Owners of private pools want the floor, walls and waterline cleaned without a cable in the water. They need a battery-powered, tracked pool cleaning robot that one person can lift out, empty without tools and put back.

It works daily in chlorinated or salted water and stands in the sun between runs. Sand, leaves and hair must not stop it, and a jammed track must not damage the drive. When lifted it has to drain while keeping the dirt inside. A stop control worked by hand must cut all motors even if the controller fails.

A separately developed wireless base hangs on the pool wall. It has a flat 70 mm coil with a 60 W link, and a 125 kHz homing beacon. The robot returns to it and charges there unattended.

| Item | Target or limit |
|---|---|
| Yearly volume | 2,000 |
| Length × width × height | at most 550 × 500 × 400 mm |
| Mass, drained and empty | at most 17 kg |
| Depth and sealing | 3 m, IP68 |
| Electrical rating | 25.2 V nominal, 100 W average |
| Cleaning time per charge | 3 h |
| Recharge | at most 12 h |
| Travel speed | at least 0.2 m/s |
| Water filtered | at least 14 m³/h |
| Dirt space | at least 3 litres, 4 kg wet |
| Particles held back | 0.15 mm and larger |
| Lift by hand, full of water | 250 N |
| Surfaces | floor, vertical walls, waterline |

The designer's answer:

## What the pool asks for

Three load cases set the structure: 0.3 bar on every dry room at 3 m, 250 N at the handle, and a jammed track. A fourth sets the layout. On a vertical wall only the water jets press the tracks on, so the robot must be almost weightless in water. I aim for 1 N heavy.

At 14 m³/h, each of two jets passes 1.94 l/s. Through a wide grille with 3,440 mm² open it would leave at 0.57 m/s and press with 1.94 × 0.57 = 1.1 N, 2.2 N for both. Climbing at 0.2 m/s, against 3 N of drag, would then ask for a friction coefficient of (1 + 3) / 2.2 = 1.8, and wet tracks can count on only about 0.5. So each jet leaves through a ring-shaped slot of 750 mm², at 2.58 m/s. That gives 1.94 × 2.58 = 5 N each, 10 N together, and asks for (1 + 3) / 10 = 0.4. This is still tight, so weight in water must be adjustable.

## Where things go

| Choice | Alternative | Why it loses |
|---|---|---|
| Two turbines, 186 mm apart | One in the middle | It takes the handle's place over the centre of mass. The full flow through the same passages costs four times the pressure. |
| Dirt tray under the hull | Basket lifted out of the top | Between the ducts and over the housing there is about 98 × 240 × 76 mm, under 2 litres. |
| Gearmotors on diagonal corners | Gearmotors opposite each other | Two motors 119 mm long need 238 mm; the housing is 182 mm wide inside. |
| Magnetic couplings for the tracks | Shaft seals | Slow shafts beside the tracks work in sand, and a seal does not slip when a track jams. |
| Lip seals for the turbines | Magnetic couplings | Each propeller would need its own wet bearings at 2,600 rpm. |

The tray lies lowest, then the filter, the dry housing with the battery in its middle, and the turbines on its lid. But for the coil, the button, the boards and small fittings, half a turn about the vertical axis repeats the layout, so sides and ends share their pieces. The price of the tray is that the user lifts the robot off it.

## Moving the tracks without a hole in the housing

A 27:1 gearmotor turns a rotor of eight magnets at 111 rpm. A like rotor faces it through an unbroken 2.5 mm wall. An 18-tooth pinion then drives a 72-tooth ring gear in the hub.

- **Speed:** 111 / 4 = 27.8 rpm; 30 sprocket teeth × 16.65 mm give 0.23 m/s.
- **Torque:** (1.4 − 0.15 thrust friction) × 4 × 0.9 = 4.5 N m, rated at 4. That is 4 / 0.0795 = 50 N a track. Water drag is only about 0.5 × 1,000 kg/m³ × 0.15 m² × (0.23 m/s)² = 4 N for the whole robot; the rest is for bending the track and for grit.
- **Jam:** the coupling slips at 2 N m, about 6.5 N m at the wheel. The tooth force is 6.5 / 0.072 = 90 N. Over 6.5 mm of shared face, with a form factor of 0.31, that is 22 MPa in acetal.
- **Magnet pull:** about 105 N, an estimate to be tested. The gearmotor must take 150 N along its shaft, which its specification doesn't ask for yet. On the wet side a thrust washer carries the pull at 105 / 337 mm² = 0.3 MPa.

The pull never stops, so the plastic will creep. Ribs on the chassis lead it to two struts on the housing, about 0.5 mm away. The wet rotor starts at least 2.0 mm from the wall.

The track's lugs mesh with sprockets on both hubs and drive even when it is slack. The axles can therefore be fixed, with no tensioner. Each hub runs on two polymer bushes on a 12 mm stainless axle.

## Moving the water

Each turbine has a 0.11 N m brushless motor in a sealed can and a 77 mm propeller in an 80 mm duct. Two 150 × 24 mm inlets have rubber flaps that fall shut when the flow stops. A 0.1 mm mesh covers the tray. Drain flaps in the chassis ends are held shut by suction and open when the robot is lifted.

The jet slots have rounded entries, so that the water fills them. Each costs 0.5 × 1,000 × 2.58² = 3,300 Pa, or 1.94 l/s × 3.3 kPa = 6.4 W of the 30 W that the motor's shaft gives at 2,600 rpm. A foam ring in each stack fills the 2 mm gap to its duct, where this pressure would drive water back. It is glued to the stack, because glue doesn't hold on the duct's polypropylene.

Air leaves the deck through two vents under the handle, with rubber flaps that suction shuts, and each end through a hole in the shell. Open vents into the suction side would let water in past the mesh. So would the two screwdriver holes in the chassis's sides, which rubber plugs close.

The dirt wall encloses about 377 × 251 × 43.5 mm = 4.1 litres. Ramps and inlet chimneys take 0.4.

## Keeping 3 m of water out

Beams 24 mm deep cross the lid beside each can. One carries 0.03 N/mm² × 93 mm over a 182 mm span, which gives about 20 MPa at its top edge. A 4 mm O-ring cord in a 3.2 mm groove is squeezed by a fifth, under 18 screws.

## Weight in water

Four foam slices on the lid lift about 1 N each and hold the centre of buoyancy over the centre of mass. Five smaller slices of 0.43 N sit in each side panel, and the panels pull off by hand. The pegs take seven.

## Lifting

The handle's I-section is 9 × 20 mm. Taken as a simple beam of 82 mm, 250 N gives 5,125 N mm / 262 mm³ = 20 MPa. Eight screws behind the latches pass the load from shell to chassis, 31 N each.

## Pieces, materials, processes

At 2,000 a year moulds pay for the shaped pieces. They ask for even walls of about 3 mm, draft of 0.6° on most faces, and few slides.

| Pieces | Material | Process |
|---|---|---|
| Shell, chassis, side panels and feet, stacks, louvres, wheels, brush bars | ASA, for sun | injection moulding |
| Dry housing, lid, handle, ducts, propellers | PP-GF30 | injection moulding; lid ports tapped |
| Turbine cans, end shields, magnet carriers | PBT-GF30 | injection moulding; bearing seats bored |
| Hubs, pinions, latches | acetal | injection moulding; latches drilled |
| Tray, filter frame | PP | injection moulding; tray drilled |
| Battery bridge, coil cup | PC-ABS V0 | injection moulding |
| Tracks; track guides | TPU; HDPE | injection moulding |
| Brushes | silicone | pressing |
| Axles, pinion and turbine shafts | 316 | turning, milling; turbine shafts ground |
| Flap keepers, button plate | 316 | laser |
| Motor brackets | 5052-H32 | laser, one bend |
| Backing rings | DC01, zinc plated | stamping |
| Flaps; floats and pads; mesh | EPDM; foam; PP fabric | die cutting |
| Two boards | FR4 | etching, reflow |

Bought: gearmotors, turbine motors, bearings, bushes, seals, hole plugs, magnets, battery, coil, sensor, button, relief valve, latch pins, ball plungers, wave springs, resin, desiccant, connectors and fasteners.

## Power and leads

The pack is 7S5P, 13 Ah: 25.2 × 13 = 328 Wh. The latching button in the rear end cuts the motor supply without the controller. Only the coil and button leads lie in water, and both unplug from outside the lid. No cable crosses a moving joint. Two crossed pick-up coils on the main board find the base's beacon.

## Building and opening it

1. Fit axles, wet rotors and pinions to the chassis and plug its screwdriver holes; then hubs, tracks, wheels and side panels from outside.
2. Screw in the dry housing, then drives, battery and boards.
3. Build the turbines on the lid, plug in, close, leak-test and add floats.
4. Fit coil, button and shell; latch on the tray; trim in a tank.

Propeller, duct and shaft seal come off upward once the shell is removed. A battery change also means opening the lid's 18 screws.

## Check against the brief

| Target | Verdict |
|---|---|
| Size | met: 500 × 440 × 359 mm, limit 550 × 500 × 400 mm |
| Mass | 15 kg estimated; to be tested |
| 3 m, IP68 | to be tested |
| 25.2 V, 100 W average | voltage met: 7 × 3.6 = 25.2 V; power to be tested, as all motors at rated current draw 5 A, 126 W |
| 3 h | to be tested: 3.3 h at 100 W, 2.6 h at 5 A; above 328 / 3 = 109 W the pack needs more cells |
| Recharge | to be tested: 13 / 1.67 = 7.8 h plus the final taper |
| Speed | to be tested: 0.23 m/s at rated motor speed, where 4 N of drag against 1 + 10 = 11 N on the floor asks for a friction coefficient of 0.36, and wet tracks can count on about 0.5 |
| 14 m³/h | to be tested |
| Dirt | space met: about 3.7 litres of the 3 asked; particles missed: the mesh is 0.1 mm, but the notches for the coil's and the button's leads and some gaps let water in past it. Before release both need to be sealed, and how each lead bends through its seal has to be worked out; what still leaks in is to be tested; 4 kg on tray and latches to be tested |
| 250 N lift | handle 20 MPa; whole path to be tested |
| Walls, waterline | to be tested: climbing asks for (1 + 3) / 10 = 0.4 at 0.2 m/s, and at full speed for (1 + 4) / 10 = 0.5, which leaves nothing to spare. A kilogram of sand in the tray adds 9.8 × (1 − 1 / 2.65) = 6 N in water and asks for (1 + 6 + 3) / 10 = 1, which is a miss: the jets would have to press with 10 / 0.5 = 20 N. Otherwise the walls have to be cleaned before the floor, and the buyer must be asked whether that will do. At the waterline, each 0.1 litre of the robot that rises out adds 1 N more |
| Draining | clean side to be tested; dirt space missed: under its mesh and behind shut inlet flaps it keeps up to 3.7 litres of water. The tray's floor needs drain holes covered with mesh |
| Chlorine, salt, sun | to be tested: acetal pieces and NBR seals in chlorinated water; handle, tray and tracks need UV-stabilised grades |
| Debris, jammed track, emptying, stop control, return to the base | to be tested |
| 2,000 a year | moulding suits it; mould costs and assembly time have to be worked out |

Still open in the model are the unsealed lead notches and gaps, the coil's present place and the missing drain holes in the tray's floor.

Weak spots that stay open:
- The turbine seals wear and need replacing; a life test has to set the interval.
- Creep at the couplings has to be watched: a loaded sample must show before release how far the 2.0 mm gap closes.
- Two more slices a side add only 1.7 N of lift, so a heavier build needs more foam elsewhere.
- The fins reach 23 mm beyond the charging face, so the base's pad must stand out as far between the tracks. Its developers have to confirm that before release, or the robot's coil must move outward.

design.py (build123d, millimetres) builds the pieces and their assembly, and ends with product, the parts list, where each made piece names the folder of its shop programs. Its other words: bodies: what moves as one, the first standing still; joins: how the copies of a body hold; joints: a tree, each at 0 in the pose drawn; stops: copies that meet at the end of a range; couples: gears, screws, belts and cables; followers: pushed along until they touch; rolls: how it runs on the floor; cables: drawn only; order: each copy with the way it comes from, and how far; show: about six seconds of the product at work; along: threaded on before the wire is fixed; limbs: a latch, tab or flap that bends as part of its piece; carries: the load of its use; yearly: how many are made in a year; spec: the ratings, loads, sizes and flows of such a product; drives: what moves each axis; tools: tool points with their payload. Part 1 of 3:

FILE: design.py
"""Cordless tracked pool cleaner: two tracks driven through magnetic couplings, two turbines, a latched filter tray."""

import functools
from math import acos, atan2, cos, degrees, pi, radians, sin, sqrt, tan

from build123d import *


# x runs along travel, y across, z up. The robot is the same after half a turn about z, so both sides and both ends share their pieces.
# Side pieces are drawn on SIDE (x along, y up, z outward from the middle), end pieces on END (x across, y up, z outward).
SIDE, END = Plane.XZ, Plane.YZ
WALL, DRAFT = 3, 0.6
PILOT = {2.9: 2.3, 3.5: 2.8, 4.2: 3.3, 4.8: 3.8}  # cored holes for thread-forming screws
CLEAR = {2.9: 3.2, 3.5: 3.9, 4: 4.5, 4.2: 4.6, 4.8: 5.3, 5: 5.5}

# Tracks and wheels
WHEELBASE, AXLE_Z, WHEEL_R = 300, 100, 77.5
AXLE_X = WHEELBASE / 2
BAND, TRACK_IN, TRACK_OUT, TIP_OUT = 4, 142, 203, 220
FINS, FIN_R, FIN_ROOT, FIN_TIP, FIN_BLEND, FIRST_FIN = 48, 100, 7, 3, 2, 8
LUGS, LUG_H, LUG_BASE, LUG_TIP = 66, 6, 11, 7.5  # drive lugs inside the track, at a pitch of 16.65 on the middle of its band
SPROCKET_TEETH, SPROCKET_ROOT, SPROCKET_TIP = 30, 4, 2.4  # in the groove of each hub, at the same pitch
TRACK_STRETCH = 1.5  # the loop is this much short at each wheel; the lugs drive it even when it is slack
HUB_IN, GROOVE_IN, GROOVE_OUT = 143, 167, 178
TRACK_MID = (GROOVE_IN + GROOVE_OUT) / 2
WHEEL_FACE, WHEEL_RIM, WHEEL_FLAT_R, WHEEL_RING_R, WHEEL_SEAT = 186, 197, 38, 55, 180.5
WHEEL_SCREW_R, WHEEL_SCREW_SEAT, SPIGOT_R = 15, 183.5, 66.5
WHEEL_TURNS = {-1: 90, 1: 30}  # where the first screw of each wheel stands
FLOOD_HOLES, FLOOD_D, FLOOD_R = 6, 11, 59  # they let the air out from between hub and wheel

# Shell
SEAM_Z, END_X, SHELL_Y = 93, 227, 138.5
RIM_Z, RIM_CROWN, SHOULDER_R = 214, 1750, 38
ARCH_X, ARCH_Z, ARCH_CROWN, ARCH_R, BEAD_W, BEAD_R, BEAD_Y = 216, 208.5, 1550, 42, 5, 2.2, 140
STEP_X, STEP_Y, STEP_FOOT, STEP_Z, STEP_CROWN, STEP_R, STEP_LEAN = 202.5, 132, 194, 240, 1275, 11, 6
DOME_X, DOME_Y, DOME_FOOT, DOME_Z, DOME_CROWN, DOME_R, DOME_LEAN = 194.5, 124.5, 216, 287, 1100, 19, 7
DECK_X, DECK_Y, DECK_FOOT, DECK_Z, DECK_CROWN, DECK_LEAN = 149, 56, 265, 315, 1500, 2
CHANNEL_Y, CHANNEL_W, CHANNEL_X = 94.5, 43, 212
BADGE_R, BADGE_Z, NOTCH_R, NOTCH_Z = 48, 150, 17, 88
SHELL_SCREWS = [(CHANNEL_Y, 104), (CHANNEL_Y, 126)]  # behind each latch
STACK_X, STACK_D, STACK_TOP, STACK_FOOT, STACK_EAR, STACK_WALL = 93, 93, 348, 261, 67, 2.5
JET, JET_SPOKES, JET_BAR, JET_ENTRY = (15.5, 22.5), 4, 3, 2.5  # radii of the slot in each stack's top, 750 mm2 open; its entry is rounded
HANDLE_X, HANDLE_TOP, HANDLE_KNEE, HANDLE_BAR, HANDLE_W, HANDLE_FOOT = 45.5, 359, 337, 9, 20, DECK_Z + 0.5
HANDLE_SCREW_X, HANDLE_GRIP, DECK_RIB = HANDLE_X - HANDLE_BAR / 2, 17, (2, 21)
VENT_X, VENT_D, VENT_GAP = 14, 5, 5  # the air under the deck passes a gap in each rib and leaves by two holes under the handle's arch
VENT_FLAP, VENT_FLAP_X = (21, 8, 0.5), 20.5  # a flap on each of these holes, which suction shuts
END_VENT = (206, 60)  # the air in each end leaves through the shell's shoulder, just outside the chassis's lip

# Side panels
PANEL_FACE, PANEL_BACK, FOOT_BACK = 194, 143, 140
PANEL_TOP, PANEL_WAIST, PANEL_HIP, PANEL_SEAM = (94, 167.5), (67, 100), (74.5, 61), (74, 53)
FOOT_KNEE, FOOT_SOLE = (73, 37), (52, 25.5)
PANEL_SCREWS = [(-45, 150), (45, 150), (-45, 94), (45, 94)]
TAB_X, TAB_W, TAB_L, TAB_SLIT, BARB = 20, 12, 28, 2.5, 0.8  # snap tabs in the panel's top and waist, behind track and wheels
TRIM_SIZE, TRIM_Z, TRIMS, TRIM_PEG, TRIM_HOLE, TRIM_PEGS = (76, 102), 111, 5, 8, 7, [(0, -30), (0, 30)]  # foam slices on two pegs in each side panel, which take seven
GUIDE_SCREWS, GUIDE_X, GUIDE_OUT = [(-40, 173), (40, 173)], 62, 162

# Tray, latches and brushes
TRAY_RIM, TRAY_KNEE, TRAY_CHIN, TRAY_RAMP, TRAY_FLOOR = 80, (226, 68), (217, 44), (176, 148), 24
EAR_T, EAR_TOP, EAR_LEAD = 3.5, 122, (2.5, 4)
LATCH_PIN, LATCH_FACE, LATCH_FOOT, LATCH_TOP, LATCH_W, LATCH_SWING = (219.5, 116), 226.5, 84, 143, 34, 12
PIN_D, PIN_L, PIN_SEAT, PIN_BORE = 3, 42, 2.95, 3.2  # knurled pivot, tight in the tray and free in the latch
PLUNGER, PLUNGER_D, PLUNGER_L, PLUNGER_SEAT = (221.2, 97), 4, 5, 3.95  # a ball plunger in each cheek keeps the latch shut, or open
BALL_D, BALL_STROKE, DETENT_D = 3, 0.8, 2.3
LATCH_PLAY = 0.5  # the tray hangs this far under the shell, so that every hook can pass over its ledge
CATCH_X, CATCH_Z, NOSE_X = 220.6, 137, 217.6
LOUVRE_FOOT, LOUVRE_CHIN, LOUVRE_TOP, LOUVRE_T = 97, 145, 195, 2
LOUVRE_FINS, LOUVRE_FIRST, LOUVRE_PITCH, LOUVRE_FIN_T = 6, 160, 6, 1.7
GUSSET_Y, GUSSET_T, GUSSET_X = 6.5, 1.5, (215, 219)  # behind the latch, two gussets carry the ledge down past both screws; their edge at the foot and at the ledge
DRAINS = [(48, 5, 52, 72), (128, 9, 56, 68)]  # y, width, foot and top of the slots in each end
INLET, INLET_L, INLET_W, INLET_TOP = (80, 38), 150, 24, 40
FLAP_T, FLAP_SCREWS = 1.5, [(INLET[0] + 22, INLET[1] + y) for y in (-60, 0, 60)]
FLAP_SIZE, FLAP_LIFT, KEEPER_SIZE, KEEPER_T = (44, INLET_L + 10), 40, (10, 140), 1.5
FILTER_Z, FILTER_T, FILTER_SIZE, MESH_SIZE, MESH_T = 73.5, 3, (442, 269), (372, 248), 0.5
BIN_SIZE, BIN_R, BIN_T, BIN_TOP = (379, 253), 10, 2.2, 67  # the wall round the dirt; the drains lie outside it
STRIP_W, STRIP_T, STRIP_GROOVE = 6, 5, (1.5, 2)  # foam between that wall and the filter, squeezed by 30%; thickness and height of the ribs beside it
FILTER_WINDOW = (18, 132, 207)  # length, width and x of the windows that lead clean water to the drains
BAR_X, BAR_Y, BAR_T, BAR_SCREWS = (186, 219), 135, 5, [(203, y) for y in (-126, -48, 48, 126)]
FINGER_W, FINGER_T, FINGER_KNEE, FINGER_REACH, FINGERS = 12, 2, 22, 13, [-112, -98, *range(-56, 57, 14), 98, 112]

# Chassis
CHASSIS_X, CHASSIS_Y, WING_X, CHASSIS_WALL, FLOOR_Z = 192, 133, 219, 4.3, (80, 83.5)
CHASSIS_FOOT, LIP = FILTER_Z, (202, 196)  # the lip meets the shell and shuts the suction side off from the ends
LIP_NOTCH = (6, 182)  # width and floor of the notch that passes a lead at each end
SPILL_X, SPILL_Z, SPILL_HINGE, SPILL_SWING = 198, (84.5, 107), 118, 12  # filtered water leaves through flaps in the end walls when the robot is lifted out
SPILLS, SPILL_W = 9, 14
GRID, GRID_COUNT = 62, (6, 4)  # pitch of the floor's windows, the filter's and the housing's ribs
BOX_FEET = [(x * 2 * GRID, y * GRID) for x in (-1, 1) for y in (-1, 1)]

# Track drive
MODULE, RING_TEETH, PINION_TEETH, BACKLASH, GEAR_FACE, PINION_ANGLE = 2, 72, 18, 0.35, 8, 130
GEAR_CENTRES = MODULE * (RING_TEETH - PINION_TEETH) / 2
PINION_AT = (AXLE_X + GEAR_CENTRES * cos(radians(PINION_ANGLE)), AXLE_Z + GEAR_CENTRES * sin(radians(PINION_ANGLE)))
HUB_WEB, SLEEVE = GROOVE_IN - WALL, (144.1, 170.1)
BUSH_BORE, BUSH_D, BUSH_SEAT, JOURNAL_D = 12, 14, 13.92, 11.92  # each bush is also caught by a flange or a step
HUB_BUSH, PINION_BUSH = (10, 18), 15  # length and flange of the bushes
THRUST_D, THRUST_T, THRUST_PIN, SHAFT_COLLAR_T = 24, 1.5, (1.5, 9), 2  # thrust washer, with the size and radius of its pin hole, and the collar that runs on it
AXLE_TAIL, AXLE_THREAD, AXLE_SEAT, AXLE_COLLAR, AXLE_END, COLLAR_D, COLLAR_FLATS = 115, 130, 140, 143, 171.3, 20, 17
PINION_BOSS, PINION_HUB, PINION_WEB, PINION_END, PINION_HUB_D = 146, 150, (157.5, 160), 162.5, 20
DRIVE_D, DRIVE_FLATS, PINION_BORE, PINION_FLATS, END_THREAD = 10, 8, 14, 10, 10  # shaft ends with two flats and an M4 thread
MAGNETS, MAGNET_D, MAGNET_T, MAGNET_R, CARRIER_R, CARRIER_SKIN = 8, 15, 8, 23.5, 34, 1.2
BACKING_D, BACKING_BORE, BACKING_T, RESIN_COVER, CARRIER_HUB_D, CARRIER_L, CARRIER_SEAT = 62, 32, 3, 2, 16, 18, (2.6, 5.5)
WET_FACE, DRY_FACE, COUPLING_WALL = 95.2, 88.75, 2.5
MOTOR_FACE, MOTOR_D, MOTOR_L, MOTOR_PILOT, MOTOR_PCD, GEARBOX_RATIO = 61, 42, 119, 22, 35, 27
BRACKET_T, BRACKET_W, BRACKET_FOOT, BRACKET_TOP, BRACKET_TOE = 4, 66, 112, 165, 4
BRACKET_SCREWS = [(x, v) for x in (-27, 27) for v in (12, 46)]

# Dry housing and what it holds
BOX_X, BOX_Y, BOX_R, BOX_WALL, BOX_BOTTOM, BOX_TOP, BOX_FLANGE = 164, 95, 16, 4, 100, 204, 13.5
BOX_FLOOR, LID_TOP = BOX_BOTTOM + BOX_WALL, BOX_TOP + BOX_WALL
STRUT_X, STRUT_T, STRUT_FOOT, STRUT_GAP = CARRIER_R + 6, 4, 116, 0.4  # either side of a coupling, they prop the chassis against the magnets' pull
PULL_RIB_X, PULL_RIB_Z = STRUT_X + 6, 8  # two ribs on the chassis, behind the drive wheel, carry that pull from the pinion's boss to both struts
CORD, CORD_GROOVE, CORD_LAND = 4, (4.8, 3.2), 2
LID_SCREWS = [(x, y * (BOX_Y + 8.5)) for x in range(-150, 151, 60) for y in (-1, 1)] + [(x * (BOX_X + 8.5), y) for x in (-1, 1) for y in (-60, 0, 60)]
PORT_AT, PORT_D, PORT_PITCH = (120, 69), 12, 1.5  # four M12 x 1.5 ports
LID_PORTS = {name: (u * PORT_AT[0], v * PORT_AT[1]) for name, u, v in (("coil", 1, 1), ("button", -1, 1), ("sensor", -1, -1), ("valve", 1, -1))}
LID_RIB_X, LID_RIB_Y, LID_RIB_TOP = 22, (50, 86), LID_TOP + 10
BEAM_X, BEAM_TOP = (48.5, 137.5), LID_TOP + 24  # deep ribs from wall to wall, either side of each turbine, bear 0.3 bar
FLOAT_SIZE, FLOAT_T, FLOATS, FLOAT_HOLE = (92, 196), 6, 4, 10
FLOAT_SEAT = LID_RIB_TOP + 6  # the floats lie on two higher ribs, so that they shut no air in between the others
FLOAT_POSTS, FLOAT_TOP = [(s * LID_RIB_X, s * LID_RIB_Y[0]) for s in (1, -1)], FLOAT_SEAT + FLOATS * FLOAT_T
FLOAT_WEB = FLOAT_TOP - 25
PORT_SEAL, PORT_SQUEEZED = (16, 1.5), 1.2
CELL_D, CELL_L, CELLS, BATTERY = 18.4, 65, (7, 5), (135, 97, 70)  # 18650 cells
PAD_SIZE, PAD_T, PAD_Y, BRIDGE_Z, BRIDGE_SIZE, BRIDGE_FOOT = (120, 15), 5, 38, 177.5, (156, 164), 114
BRIDGE_LEGS = [(x, y) for x in (-68.5, 68.5) for y in (-62, 62)]  # beside the boards, which stay on when the battery is changed
BOARD_Z, BOARD_T, BOARD_X = 185.5, 1.6, 60
MAIN_Y, MAIN_HOLES = (-78, 22), [(x, y) for x in (-40, 40) for y in (-73, -26, 17)]
CHARGE_Y, CHARGE_HOLES = (30, 78), [(x, y) for x in (-40, 40) for y in (35, 73)]
# Sockets (Micro-Fit 3.0, right angle): kind, which edge of the board, y
POLES = {"Power": 2, "Signal": 4, "Link": 6, "Track": 6, "Turbine": 8}
SOCKETS = {"battery": ("Power", 1, -66), "coil": ("Power", 1, 54), "sensor": ("Signal", -1, -66), "button": ("Signal", -1, -19), "thermistor": ("Signal", 1, -19),
           "charge in": ("Link", -1, 14), "charge out": ("Link", -1, 54), "near track": ("Track", 1, -45), "far track": ("Track", -1, -45),
           "front turbine": ("Turbine", 1, -2), "rear turbine": ("Turbine", -1, -2)}
SOCKET_DEPTH, SOCKET_H, SOCKET_PITCH, SOCKET_PEG, PLUG_OUT = 9.9, 7.4, 3, 4.6, 8
COIL_Z, COIL_D, COIL_T, CUP_D, CUP_X, CUP_EAR = 152, 70, 6, 78, (207, 222), 46
BUTTON_D, BUTTON_L, BUTTON_STROKE, BUTTON_WINDOW = 16, 24, 1.5, 22  # on/off and stop button, sunk in the boss of the rear end
PLATE_X, PLATE_SIZE, PLATE_T, PLATE_EAR = 218, (62, 28), 1.5, 24
M12_TOP, M12_PLUG = 14, (31, 24)  # height of a sealed socket; height and reach of its angled plug's lead

# Turbines, measured up from the lid
STATOR_D, STATOR_Z, WINDING, ROTOR_D, ROTOR_BORE = 50, (18, 38), 6, 25, 12
BEARING_BORE, BEARING_D, BEARING_W, BEARING_RACE, BEARINGS_Z = 10, 22, 6, 13.8, (4, 49)  # 6900; the upper one locates the shaft, the lower one floats
SHIELD_FLOOR, SHIELD_GAP, WAVE_SIZE = 2.5, 0.6, (17.6, 21.6, 0.3)  # the end shield stays clear of the stator; bore, diameter and strip of the wave spring
BEARING_SEAT = BEARING_D + 0.04  # with room for retaining compound
SEAL_BORE, SEAL_D, SEAL_W, CAN_TOP, CAN_FLANGE, CAN_SCREW_R, CAN_RING = 8, 19, 7, 64, (84, 4), 37, (58, 2.5)
DUCT_D, DUCT_LIP, DUCT_Z, DUCT_SCREW_R, LEAD_R, LEAD_D = 80, 3.7, (60, 104), 19, 18, 7
PROP_D, PROP_Z, PROP_HUB_D, PROP_BORE, PROP_FLATS, BLADES, SHAFT_TOP = 77, (74, 92.3), 14, 7, 5.5, 4, 102
BLADE_SECTIONS = [(4, 4, 2.6, 1.3), (40, 25, 3.6, 0.8)]  # radius, and half of the chord, rise and thickness


def lean(height, draft=DRAFT):
    """How far a drafted face moves over this height."""
    return abs(height) * tan(radians(draft))


def polar(radius, angle):
    return radius * cos(radians(angle)), radius * sin(radians(angle))


def mirrored(half):
    """The corners of a right half, and those of the left half on the way back."""
    return [*half, *((-c[0], *c[1:]) for c in reversed(half) if c[0])]


def figure(corners):
    """A sketch through corners (x, y); a third number rounds that corner."""
    if sum(a[0] * b[1] - a[1] * b[0] for a, b in zip(corners, [*corners[1:], corners[0]])) < 0:
        corners = corners[::-1]
    with BuildSketch() as sketch:
        Polygon(*[c[:2] for c in corners], align=None)
        for x, y, radius in (c for c in corners if len(c) > 2):
            fillet(sketch.vertices().sort_by_distance((x, y, 0))[0], radius)
    return sketch.sketch


def oblong(length, width, radius=0, at=(0, 0)):
    """A sketch of a rectangle, with round corners if it has a radius."""
    with BuildSketch() as sketch:
        with Locations(at):
            if 2 * radius >= width:
                SlotOverall(length, width)
            elif radius:
                RectangleRounded(length, width, radius)
            else:
                Rectangle(length, width)
    return sketch.sketch


def disc(diameter, at=(0, 0), flats=0):
    """A sketch of a circle, cut to two flats if their width is given."""
    with BuildSketch() as sketch:
        with Locations(at):
            Circle(diameter / 2)
            if flats:
                Rectangle(flats, 2 * diameter, mode=Mode.INTERSECT)
    return sketch.sketch


def prism(sketch, z0, z1, draft=DRAFT, on=Plane.XY):
    """The sketch at z0, drawn out to z1 and narrowing by the draft on the way."""
    face = sketch.face()
    face = face if face.normal_at().Z * (z1 - z0) > 0 else -face
    with BuildPart() as part:
        extrude(on.offset(z0) * face, amount=abs(z1 - z0), taper=draft)
    return part.part


def turned(corners, at=(0, 0), on=Plane.XY):
    """A round solid from the corners (radius, z) of its half section."""
    with BuildPart() as part:
        revolve(Plane.XZ * figure(corners), axis=Axis.Z)
    return on * Pos(*at) * part.part


def post(diameter, z0, z1, at=(0, 0), on=Plane.XY, draft=DRAFT):
    """A round post or core pin: this diameter at z0, narrowing toward z1."""
    return turned([(0, z0), (diameter / 2, z0), (diameter / 2 - lean(z1 - z0, draft), z1), (0, z1)], at, on)


def hole(diameter, z0, z1, at=(0, 0), on=Plane.XY):
    """A straight round solid: a short hole, a seat or a pin."""
    return post(diameter, z0, z1, at, on, 0)


def pilot(screw, z0, z1, at=(0, 0), on=Plane.XY):
    """The cored hole for a thread-forming screw that enters at z0, with its lead-in."""
    way, radius, taper = (1 if z1 > z0 else -1), PILOT[screw] / 2, lean(z1 - z0) / 2
    return turned([(0, z0), (radius + 0.5, z0), (radius + taper, z0 + 0.5 * way), (radius - taper, z1), (0, z1)], at, on)


def rib(start, end, thickness, z0, z1, on=Plane.XY):
    """A drafted rib from one point to another, with its root at z0."""
    run = Vector(*end) - Vector(*start)
    place = Pos((Vector(*start) + Vector(*end)) / 2) * Rot(0, 0, degrees(atan2(run.Y, run.X)))
    return prism(place * oblong(run.length, thickness), z0, z1, on=on)


def crown(top, radius):
    """All that lies under an arch along x, of this radius and this height in the middle."""
    reach = 1.2 * END_X
    with BuildPart() as part:
        with BuildSketch(SIDE):
            with BuildLine():
                low = top - radius + sqrt(radius**2 - reach**2)
                ThreePointArc((-reach, low), (0, top), (reach, low))
                Polyline((reach, low), (reach, 0), (-reach, 0), (-reach, low))
            make_face()
        extrude(amount=reach, both=True)
    return part.part


def arch(x, foot, top, radius, corner):
    """A side view: drafted ends at x, an arch over them and round shoulders."""
    with BuildSketch() as sketch:
        with BuildLine():
            high = x - lean(top - foot)
            low = top - radius + sqrt(radius**2 - high**2)
            ThreePointArc((high, low), (0, top), (-high, low))
            Polyline((-high, low), (-x, foot), (x, foot), (high, low))
        make_face()
        fillet(sketch.vertices().group_by(Axis.Y)[-1], corner)
    return sketch.sketch


# ---------------------------------------------------------------- shell


def rim_outline(inset, foot=SEAM_Z):
    """The shell's lower part from the side."""
    return arch(END_X - inset + lean(SEAM_Z - foot), foot, RIM_Z - inset, RIM_CROWN - inset, SHOULDER_R - inset)


def channel_x(z):
    """Where the floor of a latch channel lies at this height."""
    return CHANNEL_X - lean(z - SEAM_Z)


def tier(plan, foot, top, crown_radius, draft, edge, corner=0):
    """One storey of the shell: a drafted plan under an arch, with round top edges."""
    with BuildPart() as part:
        add(prism(plan, foot, top + 5, draft))
        add(crown(top, crown_radius), mode=Mode.INTERSECT)
        if corner:
            fillet([e for e in part.edges() if e.center().Z > foot + 1], corner)
        elif edge > 0:
            fillet(part.faces().sort_by(Axis.Z)[-1].edges(), edge)
    return part.part


@functools.cache
def shell_body(inset=0):
    """The shell as one solid; with an inset, the room under it."""
    foot = SEAM_Z - inset
    with BuildPart() as upper:
        add(tier(oblong(2 * (DOME_X - inset), 2 * (DOME_Y - inset)), DOME_FOOT, DOME_Z - inset, DOME_CROWN - inset, DOME_LEAN, 0, DOME_R - inset))
        add(tier(oblong(2 * (DECK_X - inset), 2 * (DECK_Y - inset), DECK_Y), DECK_FOOT, DECK_Z - inset, DECK_CROWN - inset, DECK_LEAN, 4 - inset))
        fillet([e for e in upper.edges() if DECK_FOOT < e.center().Z < DOME_Z + 1 and abs(e.center().Y) < DECK_Y and abs((e @ 0).X) < DECK_X and abs(e.center().X) < DECK_X], 5 + inset)
    with BuildPart() as part:
        add(prism(rim_outline(inset, foot), -END_X, END_X, 0, SIDE))
        add(prism(oblong(3 * END_X, 2 * (SHELL_Y - inset + lean(inset))), foot, DOME_Z), mode=Mode.INTERSECT)
        if not inset:
            fillet([e for e in part.edges() if abs(e.center().Y) > DOME_Y and e.center().Z > foot + 1], WALL)
        with BuildSketch() as badge:
            add(disc(2 * (BADGE_R - inset), (0, BADGE_Z)))
        with BuildPart(mode=Mode.PRIVATE) as boss:  # flat face before the charging coil
            add(prism(badge.sketch, -END_X, END_X, 0, END))
            add(prism(oblong(2 * (END_X - inset), 2 * END_X), SEAM_Z, DOME_Z), mode=Mode.INTERSECT)
        add(boss.part)
        add(tier(oblong(2 * (STEP_X - inset), 2 * (STEP_Y - inset), STEP_R - inset), STEP_FOOT - inset, STEP_Z - inset, STEP_CROWN - inset, STEP_LEAN, 2 - inset))
        add(upper.part)
        top, low = RIM_Z, foot - 1
        channel = oblong(40, CHANNEL_W + 2 * inset + 2 * lean(top - SEAM_Z), at=(channel_x(top) - inset + 20, 0))
        with PolarLocations(0, 2), Locations((0, -CHANNEL_Y), (0, CHANNEL_Y)):
            add(prism(channel, top, low), mode=Mode.SUBTRACT)
    return part.part


def track_arch():
    """The opening in each side of the shell."""
    return prism(arch(ARCH_X, SEAM_Z - 5, ARCH_Z, ARCH_CROWN, ARCH_R), STEP_Y, SHELL_Y + 60, 0, SIDE)


def arch_bead():
    """The rolled edge of that opening."""
    outline = lambda grow: arch(ARCH_X + grow, SEAM_Z - 5, ARCH_Z + grow, ARCH_CROWN + grow, ARCH_R + grow)
    with BuildPart() as part:
        add(prism(outline(BEAD_W / 2), STEP_Y + 1, BEAD_Y, 0, SIDE))
        add(prism(outline(-BEAD_W / 2), STEP_Y, BEAD_Y, 0, SIDE), mode=Mode.SUBTRACT)
        fillet(part.edges().group_by(Axis.Y)[0].filter_by(lambda e: e.center().Z > SEAM_Z), BEAD_R)
    return part.part


def make_shell():
    boss_top = DOME_Z - 5.5
    with BuildPart() as part:
        add(shell_body())
        with PolarLocations(0, 2):
            add(track_arch(), mode=Mode.SUBTRACT)
            add(arch_bead())
        add(shell_body(WALL), mode=Mode.SUBTRACT)
        add(hole(BUTTON_WINDOW, -END_X - 1, WALL + 1 - END_X, (0, BADGE_Z), END), mode=Mode.SUBTRACT)
        add(prism(oblong(2 * HANDLE_X, HANDLE_W + 2, 2), DECK_Z - 2, HANDLE_FOOT))  # flat seat for the handle
        add(prism(oblong(3 * END_X, 3 * SHELL_Y), SEAM_Z - 10, SEAM_Z + LATCH_PLAY, 0), mode=Mode.SUBTRACT)
        with PolarLocations(0, 2):
            (thick, deep), root, x = DECK_RIB, DECK_Z - 2.5, HANDLE_SCREW_X - 6.5  # ribs that carry the handle's load to the deck's walls
            add(rib((x, WALL - DECK_Y), (x, DECK_Y - WALL - VENT_GAP), thick, root, root - deep))
            add([rib((VENT_GAP / 2, y), (HANDLE_X, y), thick, root, root - deep + 5) for y in (-6.2, 6.2)])
            add(hole(VENT_D, DECK_Z - 5, DECK_Z + 1, (VENT_X, 0)), mode=Mode.SUBTRACT)
            add(hole(VENT_D, STEP_FOOT - 4, RIM_Z - 8, END_VENT), mode=Mode.SUBTRACT)
            add(post(13, DECK_Z - 2, DECK_Z - 4, (HANDLE_SCREW_X - 1.5, 0)))
            add(hole(CLEAR[4.8], DECK_Z - 5, DECK_Z + 1, (HANDLE_SCREW_X, 0)), mode=Mode.SUBTRACT)
            add(hole(STACK_D + 1.2, DOME_Z, STACK_TOP, (STACK_X, 0)), mode=Mode.SUBTRACT)
            add(hole(2 * NOTCH_R, CHANNEL_X, END_X + 1, (0, NOTCH_Z), END), mode=Mode.SUBTRACT)
            for side in (-1, 1):
                add(post(8, boss_top, STACK_FOOT + WALL, (STACK_X, side * STACK_EAR)))
                add(pilot(3.5, STACK_FOOT + WALL, boss_top - 2, (STACK_X, side * STACK_EAR)), mode=Mode.SUBTRACT)
                for y, z in SHELL_SCREWS:
                    add(hole(CLEAR[3.5], CHANNEL_X - 6, CHANNEL_X + 1, (side * y, z), END), mode=Mode.SUBTRACT)
    return part.part


def make_outlet_stack():
    radius, under = STACK_D / 2, STACK_TOP - WALL
    wide = radius + lean(STACK_TOP - STACK_FOOT, 0.5)
    with BuildPart() as gussets:
        add([rib((x, -STACK_EAR - 3), (x, STACK_EAR + 3), 2, STACK_FOOT + WALL, STACK_FOOT + 16) for x in (-5.8, 5.8)])
        add(prism(figure(mirrored([(STACK_EAR + 5, STACK_FOOT), (STACK_EAR + 5, STACK_FOOT + WALL + 1), (radius, STACK_FOOT + 15)])), -10, 10, 0, END), mode=Mode.INTERSECT)
    with BuildPart() as part:
        add(turned([(0, STACK_FOOT), (wide, STACK_FOOT), (radius, STACK_TOP, 1), (0, STACK_TOP)]))
        add(prism(Rot(0, 0, 90) * oblong(2 * STACK_EAR + 14, 14, 4), STACK_FOOT, STACK_FOOT + WALL))  # ears
        add(gussets.part)
        add(turned([(0, STACK_FOOT), (wide - STACK_WALL + 1, STACK_FOOT), (wide - STACK_WALL, STACK_FOOT + 2), (radius - STACK_WALL, under), (0, under)]), mode=Mode.SUBTRACT)
        with Locations((0, -STACK_EAR), (0, STACK_EAR)):
            add(hole(CLEAR[3.5], STACK_FOOT, STACK_FOOT + WALL), mode=Mode.SUBTRACT)
        (inner, outer), bend = JET, 0.3 * JET_ENTRY
        slot = [(inner - JET_ENTRY, under), (outer + JET_ENTRY, under), (outer + bend, under + bend), (outer, under + JET_ENTRY), (outer, STACK_TOP)]
        slot += [(inner, STACK_TOP), (inner, under + JET_ENTRY), (inner - bend, under + bend)]
        add(turned(slot), mode=Mode.SUBTRACT)
        with PolarLocations(0, JET_SPOKES):
            add(rib((inner - 3, 0), (outer + 3, 0), JET_BAR, STACK_TOP, under))
    return part.part


def handle_outline(inset, foot):
    """The handle from the side, this far inside its outer edge."""
    x, top = HANDLE_X - inset, HANDLE_TOP - inset
    radius = (HANDLE_X**2 + (HANDLE_TOP - HANDLE_KNEE) ** 2) / (2 * (HANDLE_TOP - HANDLE_KNEE)) - inset
    knee = top - radius + sqrt(radius**2 - x**2)
    with BuildSketch() as sketch:
        with BuildLine():
            ThreePointArc((x, knee), (0, top), (-x, knee))
            Polyline((-x, knee), (-x, foot), (x, foot), (x, knee))
        make_face()
        fillet(sketch.vertices().group_by(Axis.Y)[-1], 20 - inset)
    return sketch.sketch


def handle_vents():
    """Over each of the deck's vents, a window in which its flap lifts, and the pocket that keeps the flap in place."""
    length, width, thickness = VENT_FLAP
    windows = [prism(oblong(10, width + 1, 1, (side * (VENT_X + 0.5), 0)), HANDLE_FOOT, HANDLE_FOOT + WALL + 0.5) for side in (-1, 1)]
    return windows + [prism(oblong(length + 0.2, width + 0.4, 0, (side * VENT_FLAP_X, 0)), HANDLE_FOOT, HANDLE_FOOT + thickness, 0) for side in (-1, 1)]


def make_handle():
    half, grip = HANDLE_W / 2, HANDLE_GRIP
    with BuildPart() as part:
        for way in (-1, 1):
            with BuildPart(mode=Mode.PRIVATE) as groove:  # cores the bar out from each side
                add(prism(handle_outline(WALL, HANDLE_FOOT + WALL), way * half, way * 1.5))
                add(prism(handle_outline(HANDLE_BAR - WALL, HANDLE_FOOT), way * 1.5, way * half), mode=Mode.SUBTRACT)
                add(prism(oblong(4 * HANDLE_X, 2 * grip, at=(0, HANDLE_FOOT)), 0, way * 4.5), mode=Mode.SUBTRACT)
            with BuildPart(mode=Mode.PRIVATE) as side:
                add(prism(handle_outline(0, HANDLE_FOOT), 0, way * half))
                add(prism(handle_outline(HANDLE_BAR, HANDLE_FOOT + WALL), way * half, 0), mode=Mode.SUBTRACT)
                fillet(side.faces().sort_by(Axis.Z)[-1 if way > 0 else 0].edges(), 1)
                add(groove.part, mode=Mode.SUBTRACT)
            add(SIDE * side.part)
        with Locations((-HANDLE_SCREW_X, 0), (HANDLE_SCREW_X, 0)):
            add(pilot(4.8, HANDLE_FOOT, HANDLE_FOOT + grip - 1), mode=Mode.SUBTRACT)
        add(hole(8, HANDLE_FOOT, HANDLE_FOOT + 0.4), mode=Mode.SUBTRACT)  # clears the scar of the shell's sprue
        add(handle_vents(), mode=Mode.SUBTRACT)
    return part.part


def make_louvre():
    """Finned insert at the top of a latch channel; its ledge is the latch's catch."""
    back, front = channel_x, lambda z: channel_x(z) + LOUVRE_T
    levels = [LOUVRE_FIRST + k * LOUVRE_PITCH for k in range(LOUVRE_FINS)]
    section = [(back(LOUVRE_FOOT), LOUVRE_FOOT), (front(LOUVRE_FOOT), LOUVRE_FOOT), (front(CATCH_Z), CATCH_Z - 3.4), (CATCH_X - 1.2, CATCH_Z - 2.8), (CATCH_X, CATCH_Z - 1), (CATCH_X, CATCH_Z)]
    section += [(NOSE_X, CATCH_Z), (NOSE_X, CATCH_Z + 1.2), (front(CATCH_Z), CATCH_Z + 1.5), (front(LOUVRE_CHIN), LOUVRE_CHIN), (END_X, LOUVRE_FIRST - LOUVRE_FIN_T / 2), (END_X, LOUVRE_TOP), (back(LOUVRE_TOP), LOUVRE_TOP)]
    gaps = [(LOUVRE_CHIN - 1, levels[0]), *zip(levels, levels[1:])]
    toe, ledge, root = LOUVRE_FOOT + 1, CATCH_Z - 2, CHANNEL_X + 1
    with BuildPart() as gussets:
        add([rib((y, toe), (y, ledge), GUSSET_T, root, CATCH_X, END) for y in (-GUSSET_Y, GUSSET_Y)])
        add(prism(figure([(root, LOUVRE_FOOT), (GUSSET_X[0], LOUVRE_FOOT), (GUSSET_X[1], ledge), (root, ledge)]), -CHANNEL_W, CHANNEL_W, 0, SIDE), mode=Mode.INTERSECT)
    with BuildPart() as part:
        add(prism(figure(section), -CHANNEL_W, CHANNEL_W, 0, SIDE))
        add(gussets.part)
        add(prism(rim_outline(0), -CHANNEL_W, CHANNEL_W, 0, SIDE), mode=Mode.INTERSECT)
        with BuildSketch() as plan:  # narrow below, between the latch's cheeks
            add(figure(mirrored([(LATCH_W / 2 - 6, LOUVRE_FOOT - 1), (LATCH_W / 2 - 6, EAR_TOP + 1), (CHANNEL_W / 2, EAR_TOP + 2), (CHANNEL_W / 2, LOUVRE_TOP + 1)])))
        add(prism(plan.sketch, CHANNEL_X - 2, END_X, on=END), mode=Mode.INTERSECT)
        for low, high in gaps:
            add(prism(oblong(CHANNEL_W - 2 * LOUVRE_T, high - low - LOUVRE_FIN_T, at=(0, (low + high) / 2)), END_X, front(low), on=END), mode=Mode.SUBTRACT)
        for _, z in SHELL_SCREWS:
            add(hole(CLEAR[3.5], CHANNEL_X - 2, CHANNEL_X + 3, (0, z), END), mode=Mode.SUBTRACT)
    return part.part


# ---------------------------------------------------------------- wheels, tracks and side panels


def make_wheel():
    """The dished outer half of a wheel; its rim is one shoulder of the track's groove."""
    lip, ring = WHEEL_R - lean(WHEEL_RIM - GROOVE_OUT), WHEEL_FACE + 1.5
    outside = [(0, WHEEL_FACE), (WHEEL_FLAT_R, WHEEL_FACE), (WHEEL_RING_R - 0.6, ring), (WHEEL_RING_R - 0.5, ring - 1), (WHEEL_RING_R + 0.5, ring - 1), (WHEEL_RING_R + 0.6, ring + 0.5)]
    outside += [(WHEEL_R - 4, WHEEL_RIM, 3), (lip, WHEEL_RIM, 2), (WHEEL_R, GROOVE_OUT + 0.8), (WHEEL_R - 0.8, GROOVE_OUT)]
    inside = [(WHEEL_R - WALL, GROOVE_OUT), (lip - WALL, WHEEL_RIM - WALL, 0.5), (WHEEL_RING_R + 1, ring - WALL), (WHEEL_FLAT_R, WHEEL_FACE - WALL), (0, WHEEL_FACE - WALL)]
    pilot_r, pilot_end = SPIGOT_R - 0.2, GROOVE_OUT - 4
    with BuildPart() as part:
        add(turned(outside + inside))
        add(turned([(pilot_r - 1.9, ring + 3), (pilot_r - 1.7, pilot_end), (pilot_r - 0.7, pilot_end), (pilot_r - 0.2, pilot_end + 1), (pilot_r, ring + 3)]))  # pilots in the hub
        add(post(7, WHEEL_FACE, WHEEL_FACE - 0.4, draft=20), mode=Mode.SUBTRACT)  # gate dimple
        with PolarLocations(WHEEL_SCREW_R, 3):
            add(post(15, WHEEL_FACE - 1, WHEEL_SEAT))
            add(post(10.6, WHEEL_FACE, WHEEL_SCREW_SEAT), mode=Mode.SUBTRACT)
            add(hole(CLEAR[5], WHEEL_SEAT, WHEEL_FACE), mode=Mode.SUBTRACT)
    return part.part


TRACK_RUN, PITCH_R = WHEELBASE - 2 * TRACK_STRETCH, WHEEL_R + BAND / 2


def track_places(count, start):
    """Even steps round the track, from this far along its upper run; at each, x points away from the wheels and the origin lies level with their axes."""
    half = TRACK_RUN + pi * PITCH_R
    for k in range(count):
        turn, run = divmod(start + 2 * half * k / count, half)
        place = Pos(TRACK_RUN / 2 - min(run, TRACK_RUN), 0) * Rot(0, 0, 90 + degrees(max(run - TRACK_RUN, 0) / PITCH_R))
        yield Rot(0, 0, 180 * turn) * place


def make_track():
    """Its lugs mesh with both hubs and guide it in their grooves; it is drawn as moulded, a little into the rims"""
    outer, places = WHEEL_R + BAND, list(track_places(FINS, TRACK_RUN / 2 - FIRST_FIN))
    flank = [(outer - 1, FIN_ROOT / 2 + FIN_BLEND), (outer - 0.3, FIN_ROOT / 2 + FIN_BLEND), (outer - 0.3, FIN_ROOT / 2 - 0.1, FIN_BLEND), (FIN_R, FIN_TIP / 2)]
    fin = figure([*flank, *((r, -side, *blend) for r, side, *blend in reversed(flank))])
    with BuildPart() as tip:  # thin end that overhangs the wheel and fends off the wall
        root = figure([(WHEEL_R + 0.3, -FIN_ROOT / 2 + 0.3), (FIN_R - 1.5, -FIN_TIP / 2 + 0.1), (FIN_R - 1.5, FIN_TIP / 2 - 0.1), (WHEEL_R + 0.3, FIN_ROOT / 2 - 0.3)])
        point = figure([(WHEEL_R + 1, -1.3), (FIN_R - 2.5, -0.55), (FIN_R - 2.5, 0.55), (WHEEL_R + 1, 1.3)])
        loft([Pos(0, 0, TRACK_OUT) * root, Pos(0, 0, TIP_OUT) * point], ruled=True)
    lug = figure([(WHEEL_R + 1, -LUG_BASE / 2), (WHEEL_R + 1, LUG_BASE / 2), (WHEEL_R - LUG_H, LUG_TIP / 2, 1), (WHEEL_R - LUG_H, -LUG_TIP / 2, 1)])
    with BuildPart() as part:
        with BuildSketch(Plane.XY.offset(TRACK_IN)):
            SlotCenterToCenter(TRACK_RUN, 2 * outer)
            with Locations(*places):
                add(fin)
            SlotCenterToCenter(TRACK_RUN, 2 * WHEEL_R, mode=Mode.SUBTRACT)
        extrude(amount=TRACK_OUT - TRACK_IN)
        with Locations(*places):
            add(tip.part)
        with Locations(*track_places(LUGS, TRACK_RUN + pi * PITCH_R / 2)):
            add(prism(lug, GROOVE_IN + 1.5, GROOVE_OUT - 1.5, 0))
    return part.part


def panel_outline(inset, v):
    """The waisted side panel, this far out from the robot's middle. Its underside leans with the foot's top."""
    grow = lean(PANEL_FACE - v) - inset
    hip, waist, top = ((x + grow * a, z + grow * b) for (x, z), a, b in ((PANEL_HIP, 1, 0), (PANEL_WAIST, 1, 0), (PANEL_TOP, 2.2, 1)))
    seam = (PANEL_SEAM[0] + grow, PANEL_SEAM[1] + (1 - grow if inset else grow))
    left = lambda p: (-p[0], p[1])
    with BuildSketch() as sketch:
        with BuildLine():
            Polyline(left(hip), left(seam), seam, hip)
            ThreePointArc(hip, waist, top)
            Line(top, left(top))
            ThreePointArc(left(top), left(waist), left(hip))
        make_face()
        fillet(sketch.vertices().group_by(Axis.Y)[-1] + sketch.vertices().group_by(Axis.Y)[1], max(WALL - inset, 1))
    return sketch.sketch


def panel_body(inset=0, back=PANEL_BACK):
    """The side panel as one solid; with an inset, the room in it."""
    with BuildPart() as part:
        loft([Pos(0, 0, v) * panel_outline(inset, v) for v in (back, PANEL_FACE - inset)], ruled=True)
    return part.part


# Where the snap tabs stand on the panel's back edge; x points out of the wall.
TAB_GROW = lean(PANEL_FACE - PANEL_BACK) + 0.3
TABS = [Pos(side * TAB_X, PANEL_TOP[1] + TAB_GROW) * Rot(0, 0, 90) for side in (-1, 1)] + [Pos(side * (PANEL_WAIST[0] + TAB_GROW), PANEL_WAIST[1]) * Rot(0, 0, 90 - 90 * side) for side in (-1, 1)]
BARB_CREST, GATE_PAD = FOOT_BACK - 0.5, PANEL_TOP[1] + TAB_GROW + BARB + 0.1


def tab_slits():
    """They free a tab from the wall on either side."""
    return [prism(oblong(4 * WALL, TAB_SLIT + 0.4, at=(0, side * (TAB_W + TAB_SLIT) / 2)), PANEL_BACK, PANEL_BACK + TAB_L) for side in (-1, 1)]


def make_side_panel():
    """It snaps into the back plate of its foot: about 4 N bends a tab, and 70 N pulls the panel off."""
    tip = FOOT_BACK - 4
    section = [(-0.6, PANEL_BACK + 6), (0, PANEL_BACK), (0.1, FOOT_BACK), (BARB + 0.1, BARB_CREST), (-0.4, tip), (0.6 - WALL, tip), (0.2 - WALL, PANEL_BACK + 6)]
    with BuildPart() as tab:
        add(prism(figure(section), -TAB_W, TAB_W, 0, SIDE))
        add(prism(oblong(4 * WALL, TAB_W - 0.4), PANEL_BACK + 6, tip), mode=Mode.INTERSECT)
    with BuildPart() as part:
        add(panel_body())
        fillet(part.faces().sort_by(Axis.Z)[-1].edges().filter_by(lambda e: e.center().Y > PANEL_SEAM[1] + 1), 1.5)
        add(panel_body(WALL), mode=Mode.SUBTRACT)
        add(prism(oblong(8, WALL, at=(0, GATE_PAD - WALL / 2)), PANEL_BACK, PANEL_BACK + WALL))  # the gate stands here
        with Locations(*TABS):
            add(tab.part)
            add(tab_slits(), mode=Mode.SUBTRACT)
    return part.part


def tooth_passage():
    """The track's lugs pass under the foot, behind its face."""
    return prism(oblong(4 * PANEL_TOP[0], 2 * (AXLE_Z - WHEEL_R + LUG_H + 3.5)), FOOT_BACK, GROOVE_OUT + 3)


PEG_END = PANEL_FACE - WALL - 4


def make_panel_foot():
    """The rounded foot under a side panel, with the back plate that closes the panel."""
    top, grow = PANEL_SEAM[1] - 0.2, lean(PANEL_FACE - FOOT_BACK)
    foot = figure(mirrored([(*FOOT_SOLE, 8), (*FOOT_KNEE, 8), (PANEL_SEAM[0], top)]))
    with BuildSketch() as room:
        offset(foot, amount=grow - WALL, kind=Kind.INTERSECTION)
    with BuildPart() as part:
        add(prism(foot, PANEL_FACE, FOOT_BACK, -DRAFT))
        fillet(part.faces().sort_by(Axis.Z)[-1].edges().filter_by(lambda e: e.center().Y < top - 1), 2)
        add(prism(oblong(2 * PANEL_WAIST[0], PANEL_TOP[1] - top + 2, at=(0, (PANEL_TOP[1] + top - 2) / 2)), FOOT_BACK, PANEL_BACK))
        add(prism(room.sketch, FOOT_BACK, PANEL_FACE - WALL), mode=Mode.SUBTRACT)
        add(tooth_passage(), mode=Mode.SUBTRACT)
        with Locations(*TABS):  # an eye for each tab, with room for it to bend
            add(prism(oblong(2 * WALL, TAB_W + 2 * WALL), FOOT_BACK, PANEL_BACK))
            add(prism(oblong(WALL + BARB + 0.2, TAB_W, at=(0.1 - (WALL + BARB + 0.2) / 2, 0)), FOOT_BACK, PANEL_BACK, 0), mode=Mode.SUBTRACT)
        with Locations(*PANEL_SCREWS):
            add(hole(CLEAR[4.2], FOOT_BACK, PANEL_BACK), mode=Mode.SUBTRACT)
        with Locations((0, TRIM_Z)), Locations(*TRIM_PEGS):
            add(post(TRIM_PEG, PANEL_BACK, PEG_END, draft=0.5))
            add(post(TRIM_PEG - 3.2, FOOT_BACK, PEG_END, draft=0.5), mode=Mode.SUBTRACT)
    return part.part


# ---------------------------------------------------------------- tray


@functools.cache
def tray_body(inset=0):
    """The tray as one solid; with an inset, the room in it."""
    side = figure(mirrored([(TRAY_RAMP[1], TRAY_FLOOR, 20), (TRAY_RAMP[0], TRAY_CHIN[1], 8), TRAY_CHIN, (*TRAY_KNEE, 70), (END_X, SEAM_Z), (END_X + 0.2, SEAM_Z + 10)]))
    with BuildSketch() as view:
        offset(side, amount=-inset, kind=Kind.INTERSECTION) if inset else add(side)
    top, wall = SEAM_Z + inset, inset * EAR_T / WALL
    with BuildPart() as part:
        add(prism(view.sketch, -END_X, END_X, 0, SIDE))
        add(prism(oblong(3 * END_X, 2 * (SHELL_Y - inset)), top, 0), mode=Mode.INTERSECT)
        if not inset:
            fillet([e for e in part.edges() if abs(e.center().Y) > DOME_Y and e.center().Z < top - 1], 2)
        width = CHANNEL_W - 1 - 2 * EAR_T + 2 * wall + 2 * lean(SEAM_Z - TRAY_FLOOR)
        channel = oblong(40, width, at=(CHANNEL_X - lean(SEAM_Z - TRAY_FLOOR) - inset + 20, 0))
        with PolarLocations(0, 2), Locations((0, -CHANNEL_Y), (0, CHANNEL_Y)):
            add(prism(channel, TRAY_FLOOR, top + 1), mode=Mode.SUBTRACT)
    return part.part


def tray_cutout():
    """The tray's sides are low, to pass under the axles."""
    return prism(figure(mirrored([(ARCH_X - 0.5, TRAY_RIM, 4), (ARCH_X, SEAM_Z + 5)])), STEP_Y, SHELL_Y + 60, 0, SIDE)


def drains():
    """The slots in one end of the tray."""
    return [prism(oblong(width, top - foot, 1, (side * y, (foot + top) / 2)), END_X + 2, BAR_SCREWS[0][0] + 7, on=END) for y, width, foot, top in DRAINS for side in (-1, 1)]


def bin_plan(grow=0):
    """The middle line of the wall round the dirt, or one that lies this much further out."""
    return oblong(BIN_SIZE[0] + 2 * grow, BIN_SIZE[1] + 2 * grow, BIN_R + grow)


def bin_ring(width, z0, z1, draft=DRAFT, grow=0):
    """A wall on that line, this wide at z0 and narrowing toward z1."""
    with BuildPart() as part:
        add(prism(bin_plan(grow + width / 2), z0, z1, draft))
        add(prism(bin_plan(grow - width / 2), z0, z1, -draft), mode=Mode.SUBTRACT)
    return part.part


def tray_blank():
    """The tray as moulded, before its ears are drilled."""
    floor, span = TRAY_FLOOR + WALL, (CHANNEL_W - 1) / 2
    with BuildPart() as dirt_wall:
        add(bin_ring(BIN_T, BIN_TOP, TRAY_FLOOR, -DRAFT))
        add(tray_body(WALL / 2), mode=Mode.INTERSECT)
    ear = figure([(CHANNEL_X + 0.5, SEAM_Z), (LATCH_FACE, SEAM_Z), (LATCH_FACE - 0.4, EAR_TOP, 4), (CHANNEL_X + 1, EAR_TOP, 2)])
    with BuildPart() as lug:
        add(prism(ear, -EAR_T, EAR_T, 0, SIDE))
        add(prism(oblong(3 * END_X, EAR_T), SEAM_Z, EAR_TOP), mode=Mode.INTERSECT)
    with BuildPart() as ears:  # their outer tips lead the tray into the shell's channels
        with Locations((0, EAR_T / 2 - span), (0, span - EAR_T / 2)):
            add(lug.part)
        add(prism(figure(mirrored([(span + 1, SEAM_Z), (span, EAR_TOP - EAR_LEAD[1]), (span - EAR_LEAD[0], EAR_TOP)])), CHANNEL_X, END_X, 0, END), mode=Mode.INTERSECT)
    with BuildPart() as tab:  # fills the shell's notch and centres the tray
        add(hole(2 * (NOTCH_R - LATCH_PLAY - 0.2), CHANNEL_X, END_X, (0, NOTCH_Z), END))
        add(prism(oblong(WALL - 0.1, 4 * NOTCH_R, at=(END_X - WALL / 2, 0)), SEAM_Z, EAR_TOP), mode=Mode.INTERSECT)
    with BuildPart() as part:
        add(tray_body())
        add(tray_body(WALL), mode=Mode.SUBTRACT)
        add(dirt_wall.part)
        with PolarLocations(0, 2):
            add(tray_cutout(), mode=Mode.SUBTRACT)
            add(tab.part)
            add(drains(), mode=Mode.SUBTRACT)
            with Locations((0, -CHANNEL_Y), (0, CHANNEL_Y)):
                add(ears.part)
            add(prism(oblong(INLET_W + 2 * WALL, INLET_L + 2 * WALL, 5, INLET), floor - 1, INLET_TOP))  # inlet chimney
            add(prism(oblong(INLET_W, INLET_L, 2, INLET), TRAY_FLOOR, INLET_TOP), mode=Mode.SUBTRACT)
            with Locations(*FLAP_SCREWS):
                add(post(8, floor - 1, INLET_TOP))
                add(pilot(3.5, INLET_TOP, floor), mode=Mode.SUBTRACT)
            with Locations(*BAR_SCREWS):
                add(post(8, TRAY_CHIN[1] + 1, TRAY_CHIN[1] + 15))
                add(pilot(3.5, TRAY_CHIN[1], TRAY_CHIN[1] + 13), mode=Mode.SUBTRACT)
    return part.part


# Where a plunger's ball stands with the latch shut, and open
DETENTS = [PLUNGER, tuple(Vector(LATCH_PIN) + (Vector(PLUNGER) - LATCH_PIN).rotate(Axis.Z, -LATCH_SWING))[:2]]


def make_tray():
    with BuildPart() as part:
        add(tray_blank())
        with PolarLocations(0, 2), Locations((0, -CHANNEL_Y), (0, CHANNEL_Y)):
            add([hole(d, -CHANNEL_W / 2, CHANNEL_W / 2, at, SIDE) for d, at in ((PIN_SEAT, LATCH_PIN), *((DETENT_D, at) for at in DETENTS))], mode=Mode.SUBTRACT)
    return part.part


def latch_slits():
    """They part the latch's head from the sides of its pad."""
    return [prism(oblong(LATCH_W / 2, 1.5, at=(side * (9.3 + LATCH_W / 4), EAR_TOP - 0.75)), LATCH_FACE, LATCH_FACE - WALL, 0, END) for side in (-1, 1)]

def latch_blank():
    """Rocker: a thumb on its pad lifts the hook off the louvre's ledge, and it stays so until its head is pressed back."""
    inner, (pin_x, pin_z), half = LATCH_FACE - WALL, LATCH_PIN, LATCH_W / 2
    hook = [(inner, CATCH_Z), (NOSE_X + 0.8, CATCH_Z), (NOSE_X, CATCH_Z + 0.4), (NOSE_X, CATCH_Z + 1.2), (CATCH_X + 2, LATCH_TOP), (LATCH_FACE, LATCH_TOP - 0.2, 2.5)]
    heel = pin_x - (pin_x - channel_x(LATCH_FOOT) - (pin_z - LATCH_FOOT) * sin(radians(LATCH_SWING))) / cos(radians(LATCH_SWING))
    cheek = figure([(inner + 1, LATCH_FOOT + 0.1), (heel, LATCH_FOOT), (pin_x - 4, pin_z, 6), (inner - 1, pin_z + 10), (inner + 1, pin_z + 10)])
    with BuildPart() as part:
        add(prism(figure([(inner, LATCH_FOOT), *hook, (LATCH_FACE, LATCH_FOOT + 0.2, 2)]), -CHANNEL_W, CHANNEL_W, 0, SIDE))
        front = figure(mirrored([(half, LATCH_FOOT - 1), (half, EAR_TOP + 1.5), (half + 1.5, EAR_TOP + 2), (half + 1.5, LATCH_TOP + 1)]))
        for side in (-1, 1):
            with BuildPart(mode=Mode.PRIVATE) as web:
                add(prism(cheek, -CHANNEL_W, CHANNEL_W, 0, SIDE))
                add(prism(oblong(4.5, 2 * LATCH_TOP, at=(side * (half - 1.75), LATCH_TOP)), LATCH_FACE, CHANNEL_X, on=END), mode=Mode.INTERSECT)
            add(web.part)
        add(prism(front, LATCH_FACE, CHANNEL_X, on=END), mode=Mode.INTERSECT)
        add([prism(oblong(10, 2.4, at=(y, CATCH_Z + 3)), NOSE_X, inner, on=END) for y in (-12, 0, 12)], mode=Mode.SUBTRACT)  # cores out the hook
        add(latch_slits(), mode=Mode.SUBTRACT)
        with BuildSketch(END.offset(LATCH_FACE)):  # the tongue's outline
            add(figure(mirrored([(10.5, 97), (10.5, EAR_TOP - 1), (9.3, EAR_TOP - 1), (9.3, 98.2), (0, 98.2)])))
        extrude(amount=-0.8, mode=Mode.SUBTRACT)
    return part.part


def make_latch():
    with BuildPart() as part:
        add(latch_blank())
        add([hole(d, -CHANNEL_W, CHANNEL_W, at, SIDE) for d, at in ((PIN_BORE, LATCH_PIN), (PLUNGER_SEAT, PLUNGER))], mode=Mode.SUBTRACT)
    return part.part


def brush_section():
    """The brush from the side: a flat spine with a bead, and a finger that curls down to the floor."""
    top, x = TRAY_CHIN[1], BAR_X[0]
    with BuildSketch() as sketch:
        with BuildLine():
            Line((x + 10, top), (x, top))
            RadiusArc((x, top), (x - FINGER_T, top - FINGER_T), -FINGER_T)
            Line((x - FINGER_T, top - FINGER_T), (x - FINGER_T, FINGER_KNEE))
            TangentArc((x - FINGER_T, FINGER_KNEE), (x + FINGER_REACH, 0.3), tangent=(0, -1))
            Line((x + FINGER_REACH, 0.3), (x + FINGER_REACH + 0.5, 1.7))
            TangentArc((x, FINGER_KNEE), (x + FINGER_REACH + 0.5, 1.7), tangent=(0, -1))
            Polyline((x, FINGER_KNEE), (x, top - FINGER_T), (x + 7.5, top - FINGER_T), (x + 7.8, top - FINGER_T - 0.8), (x + 10, top - FINGER_T - 0.8), (x + 10, top))
        make_face()
    return sketch.sketch


def make_brush():
    reach, root = FINGERS[-1] + FINGER_W / 2, TRAY_CHIN[1] - BAR_T - 1
    with BuildPart() as part:
        add(prism(brush_section(), -reach, reach, 0, SIDE))
        for a, b in zip(FINGERS, FINGERS[1:]):
            add(prism(oblong(b - a - FINGER_W, 2 * root, at=((a + b) / 2, 0)), BAR_X[0] - 5, END_X, 0, END), mode=Mode.SUBTRACT)
    return part.part


def make_brush_bar():
    """Skid under the tray's end; it pinches the brush's spine."""
    top, (inner, outer) = TRAY_CHIN[1], BAR_X
    with BuildPart() as part:
        add(prism(figure([(inner, -BAR_Y), (outer, -BAR_Y, 4), (outer, BAR_Y, 4), (inner, BAR_Y)]), top, top - BAR_T, 2))
        fillet(part.faces().sort_by(Axis.Z)[0].edges().filter_by(lambda e: e.center().X > inner + 1), 1)
        add(prism(oblong(21, 2 * (FINGERS[-1] + FINGER_W / 2) + 1, at=(inner, 0)), top, top - FINGER_T + 0.3), mode=Mode.SUBTRACT)
        add(prism(oblong(outer - inner - 10.4, 2 * BAR_Y - 6, at=((outer + inner) / 2 + 2.2, 0)), top, top - FINGER_T - 0.8), mode=Mode.SUBTRACT)  # takes the bead
        with Locations(*BAR_SCREWS):
            add(post(8, top - 3.5, top))
            add(hole(CLEAR[3.5], top - BAR_T, top), mode=Mode.SUBTRACT)
    return part.part


# ---------------------------------------------------------------- flaps, filter, button plate and track guide


def flat_piece(sketch, thickness, holes=(), diameter=0):
    """A piece cut from sheet, lying on z = 0."""
    with BuildPart() as part:
        with BuildSketch():
            add(sketch)
            if holes:
                with Locations(*holes):
                    Circle(diameter / 2, mode=Mode.SUBTRACT)
        extrude(amount=thickness)
    return part.part


FLAP_HOLES = [(0, y - INLET[1]) for _, y in FLAP_SCREWS]
FLAP_MIDDLE = (6.5 - FLAP_SIZE[0] / 2, 0)


def make_inlet_flap():
    """Over an inlet, it lifts in the inflow and drops shut when the turbines stop; on an end wall, their suction holds it shut."""
    return flat_piece(oblong(*FLAP_SIZE, 4, FLAP_MIDDLE), FLAP_T, FLAP_HOLES, 4)


def make_flap_keeper():
    return flat_piece(oblong(*KEEPER_SIZE, 2), KEEPER_T, FLAP_HOLES, 4)


def make_vent_flap():
    """Its root lies under the handle's base and its free end on a vent: air lifts it, and suction shuts it."""
    length, width, thickness = VENT_FLAP
    return flat_piece(oblong(length, width, 1), thickness)


PLATE_HOLES = [(-PLATE_EAR, 0), (PLATE_EAR, 0)]


def make_button_plate():
    with BuildPart() as part:
        add(flat_piece(oblong(*PLATE_SIZE, 4), PLATE_T, PLATE_HOLES, 4))
        add(hole(BUTTON_D + 0.2, 0, PLATE_T), mode=Mode.SUBTRACT)
    return part.part


def make_filter_frame():
    """It shuts the dirt in, and its foam strip presses it against the chassis's rim."""
    low, (length, width) = FILTER_Z - FILTER_T, FILTER_SIZE
    with BuildPart() as part:
        add(prism(oblong(length, width, 2), FILTER_Z, low))
        for k in range(-2, 3):
            add(rib((k * GRID, 16 - width / 2), (k * GRID, width / 2 - 16), 2.2, low, low - 6))
        add(rib((6 - BIN_SIZE[0] / 2, 0), (BIN_SIZE[0] / 2 - 6, 0), 2.2, low, low - 6))
        add([bin_ring(STRIP_GROOVE[0], low, low - STRIP_GROOVE[1], 0, side * (STRIP_W + STRIP_GROOVE[0] - 0.4) / 2) for side in (-1, 1)])
        with PolarLocations(FILTER_WINDOW[2], 2):
            add(prism(oblong(*FILTER_WINDOW[:2], 4), FILTER_Z, low), mode=Mode.SUBTRACT)
        with PolarLocations(0, 2), Locations((0, -CHANNEL_Y), (0, CHANNEL_Y)):
            add(prism(oblong(40, CHANNEL_W + 1.5, 2, (CHANNEL_X - WALL - 1 + 20, 0)), FILTER_Z, low, 0), mode=Mode.SUBTRACT)
        add(prism(oblong(MESH_SIZE[0] + 1, MESH_SIZE[1] + 1, 5), FILTER_Z, FILTER_Z - MESH_T), mode=Mode.SUBTRACT)
        with GridLocations(GRID, GRID, *GRID_COUNT):
            add(prism(oblong(GRID - 9, GRID - 9, 4), FILTER_Z, low), mode=Mode.SUBTRACT)
    return part.part


def make_filter_mesh():
    """Woven polypropylene, 100 micron, so that it welds to its frame."""
    return flat_piece(oblong(*MESH_SIZE, 5), MESH_T)
